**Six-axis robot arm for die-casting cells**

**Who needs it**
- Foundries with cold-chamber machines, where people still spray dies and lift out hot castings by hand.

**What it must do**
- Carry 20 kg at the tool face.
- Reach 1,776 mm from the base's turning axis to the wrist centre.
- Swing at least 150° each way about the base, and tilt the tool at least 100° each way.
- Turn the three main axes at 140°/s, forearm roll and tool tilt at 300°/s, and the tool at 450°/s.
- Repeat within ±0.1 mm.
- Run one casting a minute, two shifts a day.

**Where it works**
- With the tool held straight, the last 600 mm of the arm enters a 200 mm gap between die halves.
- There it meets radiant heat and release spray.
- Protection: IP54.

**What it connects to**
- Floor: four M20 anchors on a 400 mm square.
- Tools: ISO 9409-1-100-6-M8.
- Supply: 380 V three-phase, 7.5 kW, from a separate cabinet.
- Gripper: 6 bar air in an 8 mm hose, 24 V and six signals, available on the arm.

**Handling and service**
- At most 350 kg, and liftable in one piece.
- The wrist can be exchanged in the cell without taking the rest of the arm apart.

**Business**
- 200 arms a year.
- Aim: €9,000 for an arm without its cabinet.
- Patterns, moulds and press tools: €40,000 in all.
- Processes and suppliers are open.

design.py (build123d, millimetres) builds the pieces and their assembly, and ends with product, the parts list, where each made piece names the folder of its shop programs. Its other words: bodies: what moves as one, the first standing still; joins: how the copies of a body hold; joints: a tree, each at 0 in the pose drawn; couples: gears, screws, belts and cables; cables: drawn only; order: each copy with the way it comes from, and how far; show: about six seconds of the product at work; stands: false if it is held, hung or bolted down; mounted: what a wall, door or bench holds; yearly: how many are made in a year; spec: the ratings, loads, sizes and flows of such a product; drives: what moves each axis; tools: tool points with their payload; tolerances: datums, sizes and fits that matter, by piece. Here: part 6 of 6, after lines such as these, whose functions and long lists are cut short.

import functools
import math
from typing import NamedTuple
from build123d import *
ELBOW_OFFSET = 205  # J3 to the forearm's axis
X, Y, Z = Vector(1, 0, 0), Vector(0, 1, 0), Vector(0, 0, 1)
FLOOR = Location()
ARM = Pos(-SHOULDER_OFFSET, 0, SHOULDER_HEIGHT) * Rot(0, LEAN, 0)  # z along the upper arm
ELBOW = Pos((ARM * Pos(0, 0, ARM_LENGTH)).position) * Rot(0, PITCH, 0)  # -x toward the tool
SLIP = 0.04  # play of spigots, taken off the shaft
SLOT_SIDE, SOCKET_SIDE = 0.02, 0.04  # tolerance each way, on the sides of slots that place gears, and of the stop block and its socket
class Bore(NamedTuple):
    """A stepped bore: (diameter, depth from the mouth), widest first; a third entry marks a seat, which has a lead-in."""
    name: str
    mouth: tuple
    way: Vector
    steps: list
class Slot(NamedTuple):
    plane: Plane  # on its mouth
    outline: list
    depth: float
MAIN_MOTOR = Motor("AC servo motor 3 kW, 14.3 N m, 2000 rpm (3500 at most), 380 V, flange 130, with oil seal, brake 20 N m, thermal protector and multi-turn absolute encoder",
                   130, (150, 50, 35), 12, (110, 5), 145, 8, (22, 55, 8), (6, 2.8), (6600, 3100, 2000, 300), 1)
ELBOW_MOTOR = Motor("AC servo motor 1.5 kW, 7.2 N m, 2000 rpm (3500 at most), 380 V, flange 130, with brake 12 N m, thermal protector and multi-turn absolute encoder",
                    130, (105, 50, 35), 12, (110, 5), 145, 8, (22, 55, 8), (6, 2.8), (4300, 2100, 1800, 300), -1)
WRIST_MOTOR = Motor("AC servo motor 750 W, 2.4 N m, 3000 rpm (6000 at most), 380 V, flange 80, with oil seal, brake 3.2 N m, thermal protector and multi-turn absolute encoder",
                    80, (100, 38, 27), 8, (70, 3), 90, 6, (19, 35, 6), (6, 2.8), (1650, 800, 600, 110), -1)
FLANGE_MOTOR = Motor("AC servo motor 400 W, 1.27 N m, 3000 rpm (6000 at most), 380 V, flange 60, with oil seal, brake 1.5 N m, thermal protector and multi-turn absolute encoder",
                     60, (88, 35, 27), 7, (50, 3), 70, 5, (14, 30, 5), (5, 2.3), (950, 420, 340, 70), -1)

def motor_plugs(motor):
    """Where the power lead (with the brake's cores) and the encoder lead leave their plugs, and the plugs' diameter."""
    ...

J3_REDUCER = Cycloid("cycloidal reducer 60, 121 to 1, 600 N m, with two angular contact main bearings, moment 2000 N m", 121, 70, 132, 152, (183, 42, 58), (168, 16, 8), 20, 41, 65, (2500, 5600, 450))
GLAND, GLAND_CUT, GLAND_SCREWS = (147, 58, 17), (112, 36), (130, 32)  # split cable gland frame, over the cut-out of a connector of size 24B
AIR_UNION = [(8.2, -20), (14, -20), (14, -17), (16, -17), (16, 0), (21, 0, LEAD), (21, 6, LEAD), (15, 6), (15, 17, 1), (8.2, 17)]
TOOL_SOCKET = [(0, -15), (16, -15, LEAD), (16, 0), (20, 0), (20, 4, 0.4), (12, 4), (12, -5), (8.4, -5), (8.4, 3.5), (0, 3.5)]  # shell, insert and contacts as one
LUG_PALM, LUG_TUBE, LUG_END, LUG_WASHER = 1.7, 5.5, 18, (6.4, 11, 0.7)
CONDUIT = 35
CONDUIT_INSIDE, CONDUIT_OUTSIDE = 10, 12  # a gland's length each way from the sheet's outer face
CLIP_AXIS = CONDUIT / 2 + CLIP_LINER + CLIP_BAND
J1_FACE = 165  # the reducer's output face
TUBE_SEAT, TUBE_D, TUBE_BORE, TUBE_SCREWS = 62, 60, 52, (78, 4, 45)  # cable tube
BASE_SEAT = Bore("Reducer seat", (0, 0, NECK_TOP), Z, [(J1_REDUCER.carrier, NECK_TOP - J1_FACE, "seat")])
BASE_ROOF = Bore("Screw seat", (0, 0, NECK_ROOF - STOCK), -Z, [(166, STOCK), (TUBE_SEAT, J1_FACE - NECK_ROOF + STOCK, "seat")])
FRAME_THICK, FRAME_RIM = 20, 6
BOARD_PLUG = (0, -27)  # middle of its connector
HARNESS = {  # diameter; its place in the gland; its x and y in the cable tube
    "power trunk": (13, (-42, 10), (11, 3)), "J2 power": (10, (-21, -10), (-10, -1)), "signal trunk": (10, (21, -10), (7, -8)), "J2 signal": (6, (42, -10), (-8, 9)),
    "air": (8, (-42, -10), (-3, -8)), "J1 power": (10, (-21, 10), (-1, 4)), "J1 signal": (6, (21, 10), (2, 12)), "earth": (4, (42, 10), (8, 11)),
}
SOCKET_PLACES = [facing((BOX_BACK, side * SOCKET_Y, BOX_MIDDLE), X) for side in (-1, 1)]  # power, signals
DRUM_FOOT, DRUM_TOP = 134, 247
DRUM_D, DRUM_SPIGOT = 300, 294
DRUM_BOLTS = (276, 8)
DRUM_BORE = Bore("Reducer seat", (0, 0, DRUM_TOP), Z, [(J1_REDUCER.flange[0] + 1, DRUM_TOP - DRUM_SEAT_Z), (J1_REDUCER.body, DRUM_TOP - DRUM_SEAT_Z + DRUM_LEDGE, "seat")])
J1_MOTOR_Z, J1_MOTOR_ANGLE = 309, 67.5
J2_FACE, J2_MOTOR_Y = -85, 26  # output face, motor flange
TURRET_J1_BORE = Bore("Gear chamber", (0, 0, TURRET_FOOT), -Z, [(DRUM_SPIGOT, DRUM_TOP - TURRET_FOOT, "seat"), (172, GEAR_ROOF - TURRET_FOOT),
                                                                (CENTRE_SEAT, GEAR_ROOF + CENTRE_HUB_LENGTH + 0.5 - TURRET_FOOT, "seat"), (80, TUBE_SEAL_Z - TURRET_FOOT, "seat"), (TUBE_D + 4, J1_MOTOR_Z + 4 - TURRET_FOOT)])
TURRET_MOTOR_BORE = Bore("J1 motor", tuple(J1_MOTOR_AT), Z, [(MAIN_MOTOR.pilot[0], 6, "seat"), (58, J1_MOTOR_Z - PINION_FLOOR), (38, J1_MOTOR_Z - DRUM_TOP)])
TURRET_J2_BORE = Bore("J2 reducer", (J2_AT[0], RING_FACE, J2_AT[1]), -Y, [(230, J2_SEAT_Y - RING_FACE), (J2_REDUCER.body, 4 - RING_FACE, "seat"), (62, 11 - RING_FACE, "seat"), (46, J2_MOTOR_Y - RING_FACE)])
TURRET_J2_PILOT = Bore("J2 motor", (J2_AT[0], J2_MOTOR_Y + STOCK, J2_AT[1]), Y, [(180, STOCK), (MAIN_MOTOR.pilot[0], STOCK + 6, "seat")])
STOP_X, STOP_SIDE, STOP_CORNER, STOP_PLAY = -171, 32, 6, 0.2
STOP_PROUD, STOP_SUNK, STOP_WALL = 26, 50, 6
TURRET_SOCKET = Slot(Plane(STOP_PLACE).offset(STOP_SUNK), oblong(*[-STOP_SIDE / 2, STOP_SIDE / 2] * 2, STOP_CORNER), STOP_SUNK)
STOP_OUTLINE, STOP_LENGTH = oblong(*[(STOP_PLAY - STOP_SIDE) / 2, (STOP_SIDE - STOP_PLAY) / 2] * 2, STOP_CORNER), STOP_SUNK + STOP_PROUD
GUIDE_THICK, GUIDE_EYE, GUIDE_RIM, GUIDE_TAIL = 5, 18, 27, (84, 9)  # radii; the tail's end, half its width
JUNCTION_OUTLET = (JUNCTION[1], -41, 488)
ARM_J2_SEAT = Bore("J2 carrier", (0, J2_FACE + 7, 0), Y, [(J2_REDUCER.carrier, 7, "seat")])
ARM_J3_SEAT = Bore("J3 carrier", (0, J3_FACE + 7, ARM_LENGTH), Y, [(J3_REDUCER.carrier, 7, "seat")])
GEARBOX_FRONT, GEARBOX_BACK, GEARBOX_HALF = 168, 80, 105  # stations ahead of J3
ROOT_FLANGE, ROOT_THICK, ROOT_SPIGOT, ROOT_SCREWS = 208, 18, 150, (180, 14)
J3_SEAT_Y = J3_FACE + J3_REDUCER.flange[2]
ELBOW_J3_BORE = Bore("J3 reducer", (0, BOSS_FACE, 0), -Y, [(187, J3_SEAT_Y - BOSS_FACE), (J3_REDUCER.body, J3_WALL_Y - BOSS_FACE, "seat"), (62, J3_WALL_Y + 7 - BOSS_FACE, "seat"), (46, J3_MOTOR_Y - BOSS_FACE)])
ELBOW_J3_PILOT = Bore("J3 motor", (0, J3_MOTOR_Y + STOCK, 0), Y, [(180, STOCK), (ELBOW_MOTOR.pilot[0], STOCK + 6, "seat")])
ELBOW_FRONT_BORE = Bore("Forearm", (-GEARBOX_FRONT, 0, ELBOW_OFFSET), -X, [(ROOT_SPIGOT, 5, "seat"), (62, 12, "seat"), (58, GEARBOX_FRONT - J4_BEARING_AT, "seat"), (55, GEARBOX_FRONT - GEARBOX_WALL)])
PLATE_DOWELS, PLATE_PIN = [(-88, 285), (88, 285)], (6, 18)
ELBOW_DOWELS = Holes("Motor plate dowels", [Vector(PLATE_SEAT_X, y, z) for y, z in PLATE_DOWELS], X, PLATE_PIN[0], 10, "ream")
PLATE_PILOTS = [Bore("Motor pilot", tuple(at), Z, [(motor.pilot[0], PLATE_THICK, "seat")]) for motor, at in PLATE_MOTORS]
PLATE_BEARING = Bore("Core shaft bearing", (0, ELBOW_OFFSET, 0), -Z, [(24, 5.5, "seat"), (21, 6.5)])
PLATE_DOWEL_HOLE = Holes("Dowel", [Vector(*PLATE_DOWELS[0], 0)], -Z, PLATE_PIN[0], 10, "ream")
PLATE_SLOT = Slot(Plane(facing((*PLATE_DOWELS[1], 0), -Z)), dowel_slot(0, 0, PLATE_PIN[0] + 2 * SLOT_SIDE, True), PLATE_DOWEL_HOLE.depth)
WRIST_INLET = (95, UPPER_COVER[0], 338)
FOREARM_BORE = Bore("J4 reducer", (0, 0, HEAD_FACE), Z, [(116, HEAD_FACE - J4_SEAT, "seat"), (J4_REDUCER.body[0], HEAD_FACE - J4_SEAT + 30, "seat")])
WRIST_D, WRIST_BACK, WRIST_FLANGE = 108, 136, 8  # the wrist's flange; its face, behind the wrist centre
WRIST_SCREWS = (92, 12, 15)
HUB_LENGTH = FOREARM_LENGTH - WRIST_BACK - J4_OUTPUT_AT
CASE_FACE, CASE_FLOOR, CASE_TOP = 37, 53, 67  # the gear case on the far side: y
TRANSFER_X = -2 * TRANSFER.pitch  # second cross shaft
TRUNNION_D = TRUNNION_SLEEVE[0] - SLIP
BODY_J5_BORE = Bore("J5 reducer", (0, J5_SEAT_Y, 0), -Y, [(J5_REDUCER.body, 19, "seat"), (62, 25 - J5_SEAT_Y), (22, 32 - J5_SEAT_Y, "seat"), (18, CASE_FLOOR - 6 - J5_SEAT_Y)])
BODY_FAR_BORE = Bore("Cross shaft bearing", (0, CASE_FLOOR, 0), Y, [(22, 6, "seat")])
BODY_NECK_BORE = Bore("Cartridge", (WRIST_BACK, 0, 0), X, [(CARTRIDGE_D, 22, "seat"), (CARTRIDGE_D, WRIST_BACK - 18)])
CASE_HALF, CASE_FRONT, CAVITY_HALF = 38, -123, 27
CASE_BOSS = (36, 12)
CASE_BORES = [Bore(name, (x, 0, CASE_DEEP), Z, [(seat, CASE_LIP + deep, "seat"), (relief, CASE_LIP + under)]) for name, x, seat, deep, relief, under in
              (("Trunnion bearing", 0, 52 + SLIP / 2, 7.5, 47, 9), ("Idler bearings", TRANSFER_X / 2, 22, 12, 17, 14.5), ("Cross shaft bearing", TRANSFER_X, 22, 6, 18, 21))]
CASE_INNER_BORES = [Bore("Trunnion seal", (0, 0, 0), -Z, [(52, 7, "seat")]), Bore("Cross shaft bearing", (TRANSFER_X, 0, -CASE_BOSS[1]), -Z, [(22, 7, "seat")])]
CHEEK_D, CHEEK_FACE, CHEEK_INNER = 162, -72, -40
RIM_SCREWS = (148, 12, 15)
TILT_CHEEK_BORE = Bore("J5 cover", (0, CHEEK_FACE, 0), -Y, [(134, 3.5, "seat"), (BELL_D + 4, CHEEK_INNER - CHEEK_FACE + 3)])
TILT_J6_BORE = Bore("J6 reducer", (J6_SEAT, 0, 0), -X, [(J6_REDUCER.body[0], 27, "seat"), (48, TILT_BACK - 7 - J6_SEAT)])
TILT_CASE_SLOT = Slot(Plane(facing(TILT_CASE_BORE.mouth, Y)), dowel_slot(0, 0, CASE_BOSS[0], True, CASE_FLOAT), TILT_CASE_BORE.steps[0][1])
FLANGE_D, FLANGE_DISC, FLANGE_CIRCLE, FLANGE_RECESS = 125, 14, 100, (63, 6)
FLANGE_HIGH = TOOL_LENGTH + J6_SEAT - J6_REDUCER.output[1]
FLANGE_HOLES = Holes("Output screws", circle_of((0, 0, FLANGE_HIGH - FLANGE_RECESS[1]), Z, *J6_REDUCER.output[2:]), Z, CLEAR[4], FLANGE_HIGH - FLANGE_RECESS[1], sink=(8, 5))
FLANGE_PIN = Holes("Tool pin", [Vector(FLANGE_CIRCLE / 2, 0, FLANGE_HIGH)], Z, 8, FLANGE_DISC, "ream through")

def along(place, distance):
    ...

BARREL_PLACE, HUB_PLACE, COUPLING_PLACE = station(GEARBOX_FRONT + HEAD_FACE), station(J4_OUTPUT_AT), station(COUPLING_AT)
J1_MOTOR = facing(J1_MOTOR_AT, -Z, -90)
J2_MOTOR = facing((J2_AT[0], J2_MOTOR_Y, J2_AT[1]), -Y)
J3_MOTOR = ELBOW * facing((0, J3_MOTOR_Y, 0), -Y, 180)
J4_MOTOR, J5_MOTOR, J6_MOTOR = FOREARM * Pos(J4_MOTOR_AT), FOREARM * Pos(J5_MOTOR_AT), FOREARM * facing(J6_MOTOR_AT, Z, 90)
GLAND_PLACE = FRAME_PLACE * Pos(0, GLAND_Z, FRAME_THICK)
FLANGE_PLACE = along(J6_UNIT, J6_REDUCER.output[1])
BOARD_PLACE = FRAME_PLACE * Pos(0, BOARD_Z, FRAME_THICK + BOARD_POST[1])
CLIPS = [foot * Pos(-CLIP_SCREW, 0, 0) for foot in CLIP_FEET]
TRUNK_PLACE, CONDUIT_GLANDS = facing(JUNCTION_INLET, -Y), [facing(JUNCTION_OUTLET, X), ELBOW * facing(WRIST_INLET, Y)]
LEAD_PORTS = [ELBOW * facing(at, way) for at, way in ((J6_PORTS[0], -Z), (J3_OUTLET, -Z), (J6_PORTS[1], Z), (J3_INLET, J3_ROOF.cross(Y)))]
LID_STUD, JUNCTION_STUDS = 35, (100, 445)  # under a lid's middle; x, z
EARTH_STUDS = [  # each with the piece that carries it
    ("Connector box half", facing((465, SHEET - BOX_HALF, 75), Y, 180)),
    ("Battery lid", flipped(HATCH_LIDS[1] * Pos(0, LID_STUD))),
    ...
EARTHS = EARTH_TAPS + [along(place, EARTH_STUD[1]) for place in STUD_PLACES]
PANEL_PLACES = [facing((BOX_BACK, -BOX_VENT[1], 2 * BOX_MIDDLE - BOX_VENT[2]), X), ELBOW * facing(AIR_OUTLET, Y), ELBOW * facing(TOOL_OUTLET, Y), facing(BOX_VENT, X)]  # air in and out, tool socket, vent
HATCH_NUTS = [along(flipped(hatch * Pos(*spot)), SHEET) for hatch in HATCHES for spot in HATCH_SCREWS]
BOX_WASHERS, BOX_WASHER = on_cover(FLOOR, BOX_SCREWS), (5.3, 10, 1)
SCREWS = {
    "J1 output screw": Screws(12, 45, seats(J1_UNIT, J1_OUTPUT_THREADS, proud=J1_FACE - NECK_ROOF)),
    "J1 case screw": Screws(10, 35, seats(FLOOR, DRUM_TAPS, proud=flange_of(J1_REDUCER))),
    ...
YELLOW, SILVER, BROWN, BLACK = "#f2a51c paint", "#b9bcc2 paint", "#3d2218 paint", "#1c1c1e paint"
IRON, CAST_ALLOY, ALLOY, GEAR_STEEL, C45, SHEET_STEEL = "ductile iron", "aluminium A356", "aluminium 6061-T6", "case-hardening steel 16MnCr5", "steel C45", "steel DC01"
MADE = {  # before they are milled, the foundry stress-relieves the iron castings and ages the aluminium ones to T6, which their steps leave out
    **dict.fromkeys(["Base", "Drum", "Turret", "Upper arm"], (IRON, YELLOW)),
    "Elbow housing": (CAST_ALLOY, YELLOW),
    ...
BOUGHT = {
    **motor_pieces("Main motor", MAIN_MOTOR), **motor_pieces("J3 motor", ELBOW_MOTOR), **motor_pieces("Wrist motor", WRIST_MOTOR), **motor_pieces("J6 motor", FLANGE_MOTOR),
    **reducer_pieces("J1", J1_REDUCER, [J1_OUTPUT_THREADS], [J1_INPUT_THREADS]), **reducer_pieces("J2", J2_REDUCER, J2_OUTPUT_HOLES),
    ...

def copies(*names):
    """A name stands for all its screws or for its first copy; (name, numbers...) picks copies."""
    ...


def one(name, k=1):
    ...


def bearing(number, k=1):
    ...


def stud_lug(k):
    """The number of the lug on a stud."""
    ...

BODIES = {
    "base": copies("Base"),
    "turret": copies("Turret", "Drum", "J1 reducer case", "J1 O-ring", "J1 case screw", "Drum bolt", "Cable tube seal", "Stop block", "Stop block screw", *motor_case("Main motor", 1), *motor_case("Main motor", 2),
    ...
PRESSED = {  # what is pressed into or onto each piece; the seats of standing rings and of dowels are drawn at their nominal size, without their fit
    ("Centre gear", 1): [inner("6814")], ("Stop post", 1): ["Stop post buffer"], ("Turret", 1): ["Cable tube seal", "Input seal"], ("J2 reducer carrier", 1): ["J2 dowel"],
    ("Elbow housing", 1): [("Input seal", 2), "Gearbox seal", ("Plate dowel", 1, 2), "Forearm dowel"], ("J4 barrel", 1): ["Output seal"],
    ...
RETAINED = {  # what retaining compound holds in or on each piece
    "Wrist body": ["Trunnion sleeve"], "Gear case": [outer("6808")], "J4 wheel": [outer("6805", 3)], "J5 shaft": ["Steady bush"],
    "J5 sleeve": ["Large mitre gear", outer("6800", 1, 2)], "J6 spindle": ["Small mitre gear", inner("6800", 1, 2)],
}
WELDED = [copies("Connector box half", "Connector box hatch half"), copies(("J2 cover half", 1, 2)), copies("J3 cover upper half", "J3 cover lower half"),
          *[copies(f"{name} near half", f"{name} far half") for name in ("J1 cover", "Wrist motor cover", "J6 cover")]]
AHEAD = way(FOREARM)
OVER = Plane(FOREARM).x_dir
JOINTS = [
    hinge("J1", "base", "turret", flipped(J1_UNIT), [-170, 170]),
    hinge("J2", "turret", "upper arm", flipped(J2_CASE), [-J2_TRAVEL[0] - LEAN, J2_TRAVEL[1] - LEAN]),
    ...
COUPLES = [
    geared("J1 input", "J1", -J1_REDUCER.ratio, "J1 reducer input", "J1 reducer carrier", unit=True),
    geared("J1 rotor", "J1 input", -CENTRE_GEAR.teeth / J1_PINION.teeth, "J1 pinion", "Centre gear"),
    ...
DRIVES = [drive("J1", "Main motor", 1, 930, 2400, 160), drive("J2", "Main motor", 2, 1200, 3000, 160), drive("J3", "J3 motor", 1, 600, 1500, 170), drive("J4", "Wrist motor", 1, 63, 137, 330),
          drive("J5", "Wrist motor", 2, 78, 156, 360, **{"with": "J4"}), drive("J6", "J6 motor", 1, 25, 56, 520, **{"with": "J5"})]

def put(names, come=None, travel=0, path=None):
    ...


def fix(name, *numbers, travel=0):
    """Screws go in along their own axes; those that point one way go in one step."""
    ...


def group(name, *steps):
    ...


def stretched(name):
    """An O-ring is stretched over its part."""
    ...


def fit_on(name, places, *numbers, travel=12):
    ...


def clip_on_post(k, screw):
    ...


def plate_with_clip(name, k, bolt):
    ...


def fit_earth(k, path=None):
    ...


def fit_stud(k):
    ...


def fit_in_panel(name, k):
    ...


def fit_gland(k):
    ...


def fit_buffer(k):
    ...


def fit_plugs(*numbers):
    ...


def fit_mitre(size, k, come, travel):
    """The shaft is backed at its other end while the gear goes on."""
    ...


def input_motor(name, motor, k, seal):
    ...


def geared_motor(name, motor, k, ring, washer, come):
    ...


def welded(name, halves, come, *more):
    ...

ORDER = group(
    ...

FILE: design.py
    group("elbow", put("Elbow housing"), put(bearing("6809"), AHEAD, 30), put("Snap ring", AHEAD, 30), put("Gearbox seal", AHEAD, 30),
          # On the press each wheel lies on a post in the open gearbox and backs its bearing's inner ring, while its shaft goes in from the front
          put("@J4 wheel", -AHEAD, 80), put("J4 shaft", AHEAD, 50), put("@J5 wheel", -AHEAD, 60), put("@J5 shaft", AHEAD, 450),
          put("Thrust washer", -AHEAD, 40), put("J6 wheel", -AHEAD, 40), put(bearing("6802"), -AHEAD, 20), put("J6 shaft", AHEAD, 610),
          put(("Input seal", 2), -Y, 60), put("@J3 reducer", -Y, 70), fix("J3 case screw"),
          put(("Plate dowel", 1, 2), -AHEAD, 20), put("Forearm dowel", AHEAD, 20), fit_buffer(3), fit_buffer(4), fit_plugs(7, 8)),
    put("@elbow", Y, 60), fix("J3 output screw"), fit_plugs(5, 6), input_motor("J3", "J3 motor", 1, 2), put("@J3 motor", Y, 250), fix("J3 motor screw"),
    put([("Long clip post", 1, 2), "Short clip post"], -Y, 30), put("Recess plate", -Y, 90), fix("Recess plate screw, thread lock"), clip_on_post(3, 1), clip_on_post(4, 2),

    group("forearm", put("Forearm"), put("Forearm O-ring", -AHEAD, 20), put("Head plate", -Y, 20), fix("Head plate screw")), put("@forearm", AHEAD, 540), fix("Forearm screw"),
    group("J4 drive", put([f"J4 reducer {part}" for part in ("housing", "output", "input")]), put("J4 coupling", -AHEAD, 20), fix("J4 input screw, thread lock")),
    put("@J4 drive", AHEAD, 180), fix("J4 case screw"),
    group("barrel", put("J4 barrel"), stretched("Barrel O-ring"), put("Output seal", AHEAD, 20), put("J4 hub", AHEAD, 50), put("Wrist dowel", AHEAD, 20)), put("@barrel", AHEAD, 110), fix("J4 output screw"), fix("Barrel screw"), put("Hub O-ring", AHEAD, 50),

    group("sleeve", put("J5 sleeve"), put(bearing("6800", 2), -AHEAD, 70), put("Spindle seal", -AHEAD, 70), put("Spindle spacer", AHEAD, 70), put(bearing("6800"), AHEAD, 30), put("J6 spindle", -AHEAD, 140)),
    group("cartridge", put("Bevel cartridge"), put(bearing("6805", 2), -AHEAD, 70), put("Sleeve seal", -AHEAD, 30), put("Sleeve spacer", AHEAD, 60), put(bearing("6805"), AHEAD, 40), put("@sleeve", -AHEAD, 140),
          fit_mitre("Large", 1, AHEAD, 40), fit_mitre("Small", 1, AHEAD, 30), put("Bevel shim", AHEAD, 140)),
    group("gear case", put("Gear case"), put("Gear case O-ring", -Y, 20), put("Trunnion seal", -Y, 20), put(bearing("6808"), Y, 30), put(bearing("6900", 3), Y, 40), put(bearing("6900", 4), Y, 40),
          # On the press the inner rings stand on a post, through the case's floor, while the idler goes in
          put("Idler circlip", Y, 30), put("Idler", Y, 40), put("Core plug", -Y, 20), put(bearing("6900", 5), -Y, 20),
          put(("Cross shaft spacer", 2), Y, 50), put(bearing("6900", 6), Y, 30), put(("Transfer pinion", 2), Y, 70), fit_mitre("Small", 3, -Y, 30)),
    group("J5 reducer", put([f"J5 reducer {part}" for part in ("case", "carrier", "input")]), stretched("J5 O-ring"), fit_mitre("Large", 2, Y, 30)),
    group("J6 reducer", put([f"J6 reducer {part}" for part in ("housing", "output", "input")]), put("J6 input stub", -AHEAD, 20), fix("J6 input screw, thread lock"), fit_mitre("Small", 4, -AHEAD, 30)),
    group("seal ring", put("J6 seal ring"), put(("Output seal", 2), AHEAD, 20)),
    group("side plate", put("J5 side plate"), put(("Port O-ring", 5), Y, 20)),
    group("wrist", put("Wrist body"), put("Trunnion sleeve", Y, 20), put(bearing("6900", 1), -Y, 100), put("Cross shaft spacer", Y, 30), put(bearing("6900", 2), Y, 20), put("@gear case", Y, 40), put("Transfer pinion", Y, 70), fit_mitre("Small", 2, -Y, 100),
          put("@cartridge", -AHEAD, 140), fix("Cartridge screw"), put("@J5 reducer", -Y, 60), fix("J5 case screw"), put("Tilt housing", -Y, 140), put(["J5 dowel", "Rim dowel"], -Y, 20),
          put("@side plate", -Y, 20), fix("J5 output screw"), fix("J5 rim screw"), fit_plugs(9, 10), put("Lid gasket", Y, 20), put("Gear case lid", Y, 20), fix("Gear case screw"), fix("Lid screw"), put("@J6 reducer", AHEAD, 80), fix("J6 case screw"),
          put("Tilt O-ring", AHEAD, 30), put("@seal ring", AHEAD, 30), fix("Seal ring screw"), put("Tool flange", AHEAD, 30), put(("Bonded seal", *range(1, len(FLANGE_HOLES.spots) + 1)), AHEAD, 20), fix("Tool flange screw")),
    put("@wrist", AHEAD, 50), [put(("Wrist screw", k), path=[AHEAD * 22, (place.position - HUB_PLACE.position - AHEAD * (HUB_LENGTH + WRIST_FLANGE)) * 1.5]) for k, place in enumerate(SCREWS["Wrist screw"].places, 1)],

    group("motor plate", put("Motor plate"), fit_earth(7), fit_earth(9)), put("Plate gasket", -AHEAD, 30), put("@motor plate", -AHEAD, 30), fix("Motor plate screw"),
    geared_motor("J4", "Wrist motor", 1, ("Wrist motor O-ring", 1), ("Wrist pinion washer", 1), AHEAD), put("@J4 motor", -AHEAD, 100),
    geared_motor("J5", "Wrist motor", 2, ("Wrist motor O-ring", 2), ("Wrist pinion washer", 2), AHEAD), put("@J5 motor", -AHEAD, 100), fix("Wrist motor screw"),
    geared_motor("J6", "J6 motor", 1, "J6 motor O-ring", "J6 pinion washer", AHEAD), put("@J6 motor", -AHEAD, 100), fix("J6 motor screw"),
    welded("J3 cover", WELDED[2], -OVER, fit_on("Lead grommet", LEAD_PORTS, 4)), put("@J3 cover", Y, 300), fix("J3 cover screw"),
    welded("J6 cover", WELDED[5], Y, fit_on("Lead grommet", LEAD_PORTS, 3)), put("@J6 cover", -AHEAD, 220),
    welded("wrist motor cover", WELDED[4], Y, fit_stud(6), fit_gland(2), fit_on("Lead grommet", LEAD_PORTS, 1, 2), fit_on("Hatch nut", HATCH_NUTS, 1, 2, 3, 4),
           fit_in_panel(("Air union", 2), 2), fit_in_panel("Tool socket", 3)),
    put("@wrist motor cover", -AHEAD, 240), fix("Wrist cover screw", travel=70), fit_earth(8),
    put("Hatch gasket", -AHEAD, 20), group("hatch lid", put("Hatch lid"), fit_stud(7)), put("@hatch lid", -AHEAD, 30), fix("Hatch screw", 1, 2, 3, 4),
    plate_with_clip("Elbow bracket", 5, 3), put("@elbow bracket", OVER, 80), fix("Elbow bracket screw, thread lock"), put("Far clip post", Y, 20), clip_on_post(6, 3),

    put("Connector frame", X, 30), fix("Frame screw"), put("Split gland", X, 20), fix("Gland screw"), *[fit_earth(k) for k in (1, 2, 3, 4)],
    put(("Board standoff", 1, 2, 3, 4), X, 20), put("Battery board", X, 20), fix("Board screw"), put("Box gasket", X, 70),
    welded("connector box", WELDED[0], Y, fit_stud(1), put(["Power socket", "Signal socket"], X, 30), fix("Socket screw"), fit_in_panel("Air union", 1), fit_in_panel("Vent", 4), fit_on("Hatch nut", HATCH_NUTS, 5, 6, 7, 8)),
    put("@connector box", X, 80), fit_on("Sealing washer", BOX_WASHERS, 1, 2, 3, 4), fix("Connector box screw"),
    put(("Hatch gasket", 2), Y, 20), group("battery lid", put("Battery lid"), fit_stud(2)), put("@battery lid", Y, 30), fix("Hatch screw", 5, 6, 7, 8),
)["steps"]


def route(d, finish, *legs):
    """Legs are (body, frame, points); a point is (x, y, z) or ((x, y, z), direction), and runs on toward its neighbours otherwise."""
    marks = [(body, (frame * Pos(p[0] if len(p) == 2 else p)).position, (Location((0, 0, 0), frame.orientation) * Pos(p[1])).position if len(p) == 2 else None) for body, frame, points in legs for p in points]
    heading = lambda k: sum(((b[1] - a[1]).normalized() for a, b in zip(marks[max(k - 1, 0):k + 1], marks[max(k - 1, 0) + 1:k + 2])), Vector())
    return {"d": d, "finish": finish, "through": [[body, at, (given or heading(k)).normalized()] for k, (body, at, given) in enumerate(marks)]}


def through_clip(body, k, sense):
    return body, CLIPS[k - 1], [((0, 0, CLIP_AXIS), Y * sense)]


def through_gland(body, k, sense):
    return body, CONDUIT_GLANDS[k - 1], [((0, 0, z), Z * sense) for z in (-CONDUIT_INSIDE, CONDUIT_OUTSIDE)[::sense]]


def into_conduit(y, z):
    """Where a trunk leaves the junction box."""
    return Vector(JUNCTION_OUTLET) + Vector(-CONDUIT_INSIDE, y, z), X


def at_plug(body, place, motor, k):
    return body, place, [(motor_plugs(motor)[k], Z * -motor.leads)]


def at_lug(body, k, sense=-1):
    return body, EARTHS[k - 1], [((LUG_END, 0, LUG_TUBE / 2), X * sense)]


def at_panel(body, k, profile, sense):
    return body, PANEL_PLACES[k - 1], [((0, 0, profile[0][1]), Z * sense)]


def at_socket(k, high, sense=-1):
    return "base", SOCKET_PLACES[k], [((high, 0, -14), Z * sense)]


def harness(name, finish, start, onward, *end):
    """From the connector box through the gland, the duct, the cable tube and the guide, and onward in the turret."""
    d, at, (x, y) = HARNESS[name]
    gland = [((GLAND_PLACE * Pos(*at, deep)).position, -X) for deep in (GLAND[2], -FRAME_THICK)]
    return route(d, finish, *start, ("base", FLOOR, [*gland, ((170, 2 * y, 50 + x + y), -X), ((110, y, 45 + x), -X), ((x, y, 125), Z)]),
                 ("turret", FLOOR, [((x, y, J1_MOTOR_Z - 10), Z), ((x, y, J1_MOTOR_Z + 2 * GUIDE_THICK), Z), *onward]), *end)


def slack(y, z):
    """An arch in the connector box, which leaves a hand room between the hatch and the batteries."""
    return "base", FLOOR, [((440, y, z), -X)]


def wrist_lead(d, finish, at, points, end):
    """From the end of the conduit, under the wrist motors' cover."""
    start = (WRIST_INLET[0] + at[0], WRIST_INLET[1] - CONDUIT_INSIDE, WRIST_INLET[2] + at[1])
    return route(d, finish, ("forearm", ELBOW, [(start, -Y), *points]), end)


def bond(body, frame, lug, points, stud):
    """The earth lead of a box or lid, with slack to take it off."""
    return route(4, EARTH, at_lug(body, lug, 1), (body, frame, points), at_lug(body, stud_lug(stud)))


def motor_lead(k, at, points, place, motor):
    return wrist_lead(*((8, POWER), (6, SIGNAL))[k], at, points, at_plug("forearm", place, motor, k))


# The cabinet (380 V three-phase, 7.5 kW, main switch, fuses, stop button and two-channel torque-off) is left out, and so is the cell's fence. Its rails end at the connector box:
#   motor power, 380 V from six drives, power socket: J1 and J2 7 A (21 at peak) on a cable each; J3 4 A (12), J4 and J5 2 A (6), J6 1.2 A (4) in one trunk
#   brakes, 24 V 4 A in all, from each drive's brake output: two cores in each motor's power cable
#   earth, power socket: a core in each power cable, and a lug each on the connector frame, the turret and the motor plate; from these, leads of 6 mm2 to the connector box,
#     the battery lid, the J1 cover and the junction box on it, the wrist motors' cover and its lid. The other covers are bonded by their screws, whose seats are masked
#   encoders, 5 V 0.6 A and RS-485 from each drive, signal socket: J1 and J2 on a cable each, J3 to J6 in one trunk
#   encoder memory, 3.6 V 0.3 mA from the battery board, spliced in at the signal socket
#   gripper, 24 V 2 A and six signals in the signal trunk to the tool socket; air at 6 bar in an 8 mm hose from union to union
# Both trunks and the hose run from the junction box through the conduit and the upper arm. They part at in-line plugs in the junction box and under the hatch, which are not drawn
# Motors and their plugs are sealed (IP65), so that their covers only keep splashes off, and leave their seams open for the heat.
POWER, SIGNAL, AIR, EARTH = "#e06a10 rubber", "#2f7d3b rubber", "#2a6fd0 plastic", "#9bbf2a plastic"
CABLES = [
    # The conduit bends no tighter than three diameters, so its turns behind the turret and under J2 are wide sweeps
    route(CONDUIT, "#d5d6d8 plastic", through_gland("turret", 1, 1),
          ("turret", FLOOR, [((233, -45, 431), (0.49, -0.19, -0.83))]), through_clip("turret", 2, 1),
          ("turret", FLOOR, [((195, -167, 301), (-0.78, -0.63, 0))]), through_clip("turret", 1, 1),
          ("turret", FLOOR, [((8, -275, 316), (-0.71, -0.74, -0.03)), ((-131, -306, 303), (-0.94, 0.36, -0.01))]), ("upper arm", ARM, [((20, -230, -65), (-0.51, 0.48, 0.7))]), through_clip("upper arm", 3, 1),
          ("upper arm", ARM, [((6, -158, 150), Z), (10, -170, 400), ((8, -183, 630), Z)]), through_clip("upper arm", 4, 1),
          ("upper arm", ARM, [(-9, -240, 842)]), ("forearm", ELBOW, [(-146, -306, 208), (-226, -247, 282)]), through_clip("forearm", 5, -1),
          ("forearm", ELBOW, [((-215, 145, 303), (0.36, 0.92, -0.12))]), through_clip("forearm", 6, 1),
          ("forearm", ELBOW, [((24, 213, 322), (0.92, -0.35, 0.17))]), through_gland("forearm", 2, -1)),
    route(7, SIGNAL, ("base", BOARD_PLACE, [((*BOARD_PLUG, 9), Z)]), ("base", FLOOR, [((395, 4, 175), Z), ((450, 30, 218), X)]), at_socket(1, 42, 1)),
    harness("J1 power", POWER, [at_socket(0, 5), slack(-43, 198)], [((34, 10, 375), (0.9, 0.3, 0.5))], at_plug("turret", J1_MOTOR, MAIN_MOTOR, 0)),
    harness("J1 signal", SIGNAL, [at_socket(1, 5), slack(43, 195)], [(9, 13, 380)], at_plug("turret", J1_MOTOR, MAIN_MOTOR, 1)),
    harness("J2 power", POWER, [at_socket(0, -20), slack(-30, 170)], [((-53, 17, 360), (-0.9, 0.4, 0.1)), ((-109, 39, 378), (-0.8, 0.3, 0.7)), (-138, 70, 422)], at_plug("turret", J2_MOTOR, MAIN_MOTOR, 0)),
    harness("J2 signal", SIGNAL, [at_socket(1, -20), slack(60, 170)], [((-50, 26, 358), (-0.9, 0.4, 0.2)), ((-107, 45, 387), (-0.6, 0.2, 0.8)), (-134, 75, 450)], at_plug("turret", J2_MOTOR, MAIN_MOTOR, 1)),
    harness("power trunk", POWER, [at_socket(0, -42), slack(-58, 115)],
            [((40, 14, 366), (0.8, 0.3, 0.5)), ((72, 23, 415), (0.1, -0.1, 1)), ((73, 22, 433), Z), ((71, -14, 484), (0.3, -1.1, 0.4)), into_conduit(-5, 5)]),
    harness("signal trunk", SIGNAL, [at_socket(1, -42), slack(34, 155)],
            [((45, 3, 364), (0.8, 0.4, 0.5)), ((83, 19, 403), (0.5, 0.3, 0.9)), ((82, -11, 483), (0.3, -1, 0.4)), into_conduit(7, 3)]),
    harness("air", AIR, [at_panel("base", 1, AIR_UNION, -1), ("base", FLOOR, [((465, 10, 120), -Y)])],
            [((37, -10, 361), (0.9, 0.3, 0.2)), ((94, 16, 396), (0.4, 0, 1)), ((80, -9, 470), (0.1, -0.8, 0.6)), into_conduit(0, -7)]),
    route(4, EARTH, at_socket(0, 48), ("base", FLOOR, [((450, -70, 222), -X), (352, -88, 212)]), at_lug("base", 1)),
    harness("earth", EARTH, [at_lug("base", 2, 1), ("base", FLOOR, [((352, 92, 126), X), ((378, 86, 104), -Z)])], [((34, 11, 350), (0.8, -0.4, 0.4)), ((74, -25, 339), (0.7, -0.2, -0.7))], at_lug("turret", 5)),
    motor_lead(0, (0, 10), [((90, 17, 329), (0, -1, -0.3))], J4_MOTOR, WRIST_MOTOR),
    motor_lead(1, (8, 6), [((127, 32, 333), (0.5, -0.8, -0.3))], J4_MOTOR, WRIST_MOTOR),
    motor_lead(0, (-9, 4), [((86, 73, 341), (0, -1.1, -0.2))], J5_MOTOR, WRIST_MOTOR),
    motor_lead(1, (0, 0), [((120, 54, 361), (0.8, -0.5, 0.3)), ((156, 35, 336), -Z)], J5_MOTOR, WRIST_MOTOR),
    motor_lead(0, (-7, -8), [((124, 24, 295), (0.4, -0.4, -0.8)), ((107, 25, 212), -Z), ((106, 25, 195), -Z), (88, 38, 163)], J6_MOTOR, FLANGE_MOTOR),
    motor_lead(1, (1, -10), [((120, 49, 284), (0.4, -0.3, -0.9)), ((115, 25, 215), -Z), ((115, 25, 195), -Z), (114, 34, 158)], J6_MOTOR, FLANGE_MOTOR),
    motor_lead(0, (10, -8), [((126, 53, 299), (0.5, -0.2, -0.9)), ((135, 66, 215), -Z), ((135, 66, 200), -Z), (100, 130, 148), ((48, 191, 95), -Z), ((45, 191, 70), -Z), (0, 196, 25), (-60, 186, 14), (-79, 130, 13)], J3_MOTOR, ELBOW_MOTOR),
    motor_lead(1, (12, -1), [((133, 52, 301), (0.5, 0, -0.9)), ((135, 75, 215), -Z), ((135, 75, 195), -Z), (102, 140, 152), ((48, 200, 95), -Z), ((45, 200, 70), -Z), (0, 208, 5), (-62, 200, -13)], J3_MOTOR, ELBOW_MOTOR),
    wrist_lead(8, AIR, (-6, 11), [((57, 46, 352), -X)], at_panel("forearm", 2, AIR_UNION, 1)),
    wrist_lead(6, SIGNAL, (6, 12), [((45, 28, 364), -X)], at_panel("forearm", 3, TOOL_SOCKET, 1)),
    wrist_lead(4, EARTH, (-12, -3), [((55, 64, 332), -X), ((-34, 64, 330), -X)], at_lug("forearm", 7)),
    bond("base", FLOOR, 3, [(345, -88, 50), (400, -96, 48)], 1),
    bond("base", FLOOR, 4, [(345, 88, 48), (410, 65, 30), (475, 62, 45), (472, 102, 80)], 2),
    bond("turret", FLOOR, 6, [((123, 44, 440), Z), ((120, 36, 584), Z), ((120, 52, 600), Y), ((122, 68, 584), -Z)], 3),
    bond("turret", FLOOR, stud_lug(4), [((JUNCTION_STUDS[0], -40, 402), -Y)], 5),
    bond("forearm", ELBOW, 8, [(-35, -66, 347), (50, -56, 355), ((112, -73, 355), -Y)], 6),
    bond("forearm", ELBOW, 9, [(-35, -68, 323), (60, -82, 320), (122, -82, 300), (135, -76, 255), (152, -50, 244)], 7),
]

LINK_SEAT, J1_SEAT, GEAR_SEAT = 0.2, 0.1, 0.06  # zones of position; two seats change the backlash of 0.16 by 0.07 at J1; seats and dowels change it by 0.1 at worst in the wrist's drives


def walls(slot, by, ends=False):
    """The two sides of a slot that locate across it; of a socket, its ends too."""
    (x0, y0, _), _, (x1, y1, _), _ = slot.outline
    middles = [((x0 + x1) / 2, y) for y in (y0, y1)] + [(x, (y0 + y1) / 2) for x in (x0, x1) if ends]
    return [{"at": slot.plane.from_local_coords((*middle, -3)), "place": by} for middle in middles]


def reamed(holes):
    return [Bore(holes.name, spot, holes.way, [(holes.d, holes.depth, "seat")]) for spot in holes.spots]


def held(position, face, *bores, spigots=(), sides=(), registers=()):
    """The first datum is the face on which a piece seats, the others its registers; its seats and dowel holes are H7 and its spigots h7, each in its zone of position."""
    features = [{"at": Vector(bore.mouth) - bore.way * (2 + (bore.steps[k - 1][1] if k else 0)), "d": d, "size": "H7", "position": position}
                for bore in bores for k, (d, _, *seat) in enumerate(bore.steps) if seat]
    return {"general": "ISO 2768-mK", "datums": [face, *registers], "features": [*features, *[{"at": at, "d": d, "size": "h7", "position": position} for at, d in spigots], *sides]}

TOLERANCES = {
    "Base": held(LINK_SEAT, (TUBE_SEAT / 2 + 10, 0, J1_FACE), BASE_SEAT, BASE_ROOF),
    "Drum": held(J1_SEAT, (DRUM_BOLTS[0] / 2, 20, DRUM_TOP), DRUM_BORE, spigots=[((0, 0, DRUM_TOP - 2), DRUM_SPIGOT - SLIP)]),
    "Turret": held(J1_SEAT, (DRUM_BOLTS[0] / 2, 20, DRUM_TOP), TURRET_J1_BORE, TURRET_MOTOR_BORE, TURRET_J2_BORE, TURRET_J2_PILOT, sides=walls(TURRET_SOCKET, SOCKET_SIDE, ends=True)),
    "Stop block": held(LINK_SEAT, (STOP_SIDE / 4, 0, 0), sides=walls(Slot(Plane.XY.offset(STOP_SUNK), STOP_OUTLINE, STOP_SUNK), SOCKET_SIDE, ends=True)),
    "Upper arm": held(LINK_SEAT, (0, J2_FACE, 0), ARM_J2_SEAT, ARM_J3_SEAT),
    "Elbow housing": held(GEAR_SEAT, (J3_REDUCER.bolts[0] / 2, J3_SEAT_Y, 16), ELBOW_J3_BORE, ELBOW_J3_PILOT, ELBOW_FRONT_BORE, *reamed(ELBOW_DOWELS),
                          registers=[(2 - GEARBOX_FRONT, 0, ELBOW_OFFSET + ROOT_SPIGOT / 2)]),
    "Forearm": held(LINK_SEAT, (ROOT_SCREWS[0] / 2, 0, 0), FOREARM_BORE, spigots=[((0, 0, -2), ROOT_SPIGOT - SLIP)]),
    "Wrist body": held(GEAR_SEAT, (WRIST_BACK, 0, WRIST_SCREWS[0] / 2), BODY_J5_BORE, BODY_FAR_BORE, BODY_NECK_BORE, spigots=[((0, CASE_FLOOR - 10, 0), TRUNNION_D)]),
    "Tilt housing": held(GEAR_SEAT, (RIM_SCREWS[0] / 2, CHEEK_FACE, 0), TILT_CHEEK_BORE, TILT_J6_BORE, sides=walls(TILT_CASE_SLOT, SLOT_SIDE)),
    "Motor plate": held(GEAR_SEAT, (0, PLATE_DOWELS[0][1], 0), PLATE_BEARING, *PLATE_PILOTS, *reamed(PLATE_DOWEL_HOLE), sides=walls(PLATE_SLOT, SLOT_SIDE),
                        registers=[PLATE_DOWEL_HOLE.spots[0] + Vector(0, PLATE_PIN[0] / 2, 3), walls(PLATE_SLOT, SLOT_SIDE)[0]["at"]]),
    "Gear case": held(GEAR_SEAT, (TRANSFER_X, CAVITY_HALF, 0), *CASE_BORES, *CASE_INNER_BORES, spigots=[((TRANSFER_X, 0, -2), CASE_BOSS[0] - SLIP)]),
    "Tool flange": {"general": "ISO 2768-mK", "datums": [(-FLANGE_CIRCLE / 2, 0, FLANGE_HIGH)], "features": [{"at": (x, 0, FLANGE_HIGH - 3), "d": d, "size": size} for x, d, size in
                                                                                                          ((0, FLANGE_D, "h8"), (0, FLANGE_RECESS[0], "H7"), (FLANGE_CIRCLE / 2, FLANGE_PIN.d, "H7"))]},
}

product = {
    "name": "Six-axis die-casting robot arm",
    "yearly": 200,
    "pieces": {**{name: {"folder": name.lower().replace(" ", "_"), "material": material, "finish": finish} for name, (material, finish) in MADE.items()},
               "Battery lid": {"folder": "hatch_lid", "material": SHEET_STEEL, "finish": BLACK}, **BOUGHT},
    "bodies": BODIES,
    "joins": [*[[copy, one(*host), "press"] for host, names in PRESSED.items() for copy in copies(*names)], *[[*halves, "weld"] for halves in WELDED],
              *[[one("Earth stud", k), one(host), "weld"] for k, (host, _) in enumerate(EARTH_STUDS, 1)],
              *[[copy, one(host), "glue"] for host, names in RETAINED.items() for copy in copies(*names)], [*copies("Tube liner", "Cable tube"), "rests"]],
    "joints": JOINTS,
    "couples": COUPLES,
    "drives": DRIVES,
    "tools": [{"on": "Tool flange-1", "at": along(FLANGE_PLACE, FLANGE_HIGH).position, "payload_kg": 20}],
    "cables": CABLES,
    "order": ORDER,
    "show": [{"move": {"J1": -25, "J2": -60, "J3": 30, "J5": 6}, "seconds": 1.3}, {"move": {"J4": 90, "J6": -90}, "seconds": 0.7},
             {"move": {"J2": -15, "J3": -5, "J4": 0, "J6": -180}, "seconds": 1}, {"move": {"J1": 85, "J2": -55, "J3": 10, "J5": -69, "J6": 180}, "seconds": 1.6},
             {"move": {"J1": 0, "J2": 0, "J3": 0, "J5": 0, "J6": 0}, "seconds": 1.4}],
    "tolerances": TOLERANCES,
    "stands": False,
    "mounted": ["Base-1"],  # on four M20 anchors, which belong to the floor
    "spec": {"grams": 280000, "volts": 380, "watts": 7500, "ip": 54, "mates": [["Tool flange-1", "PCD 100"]]},
}
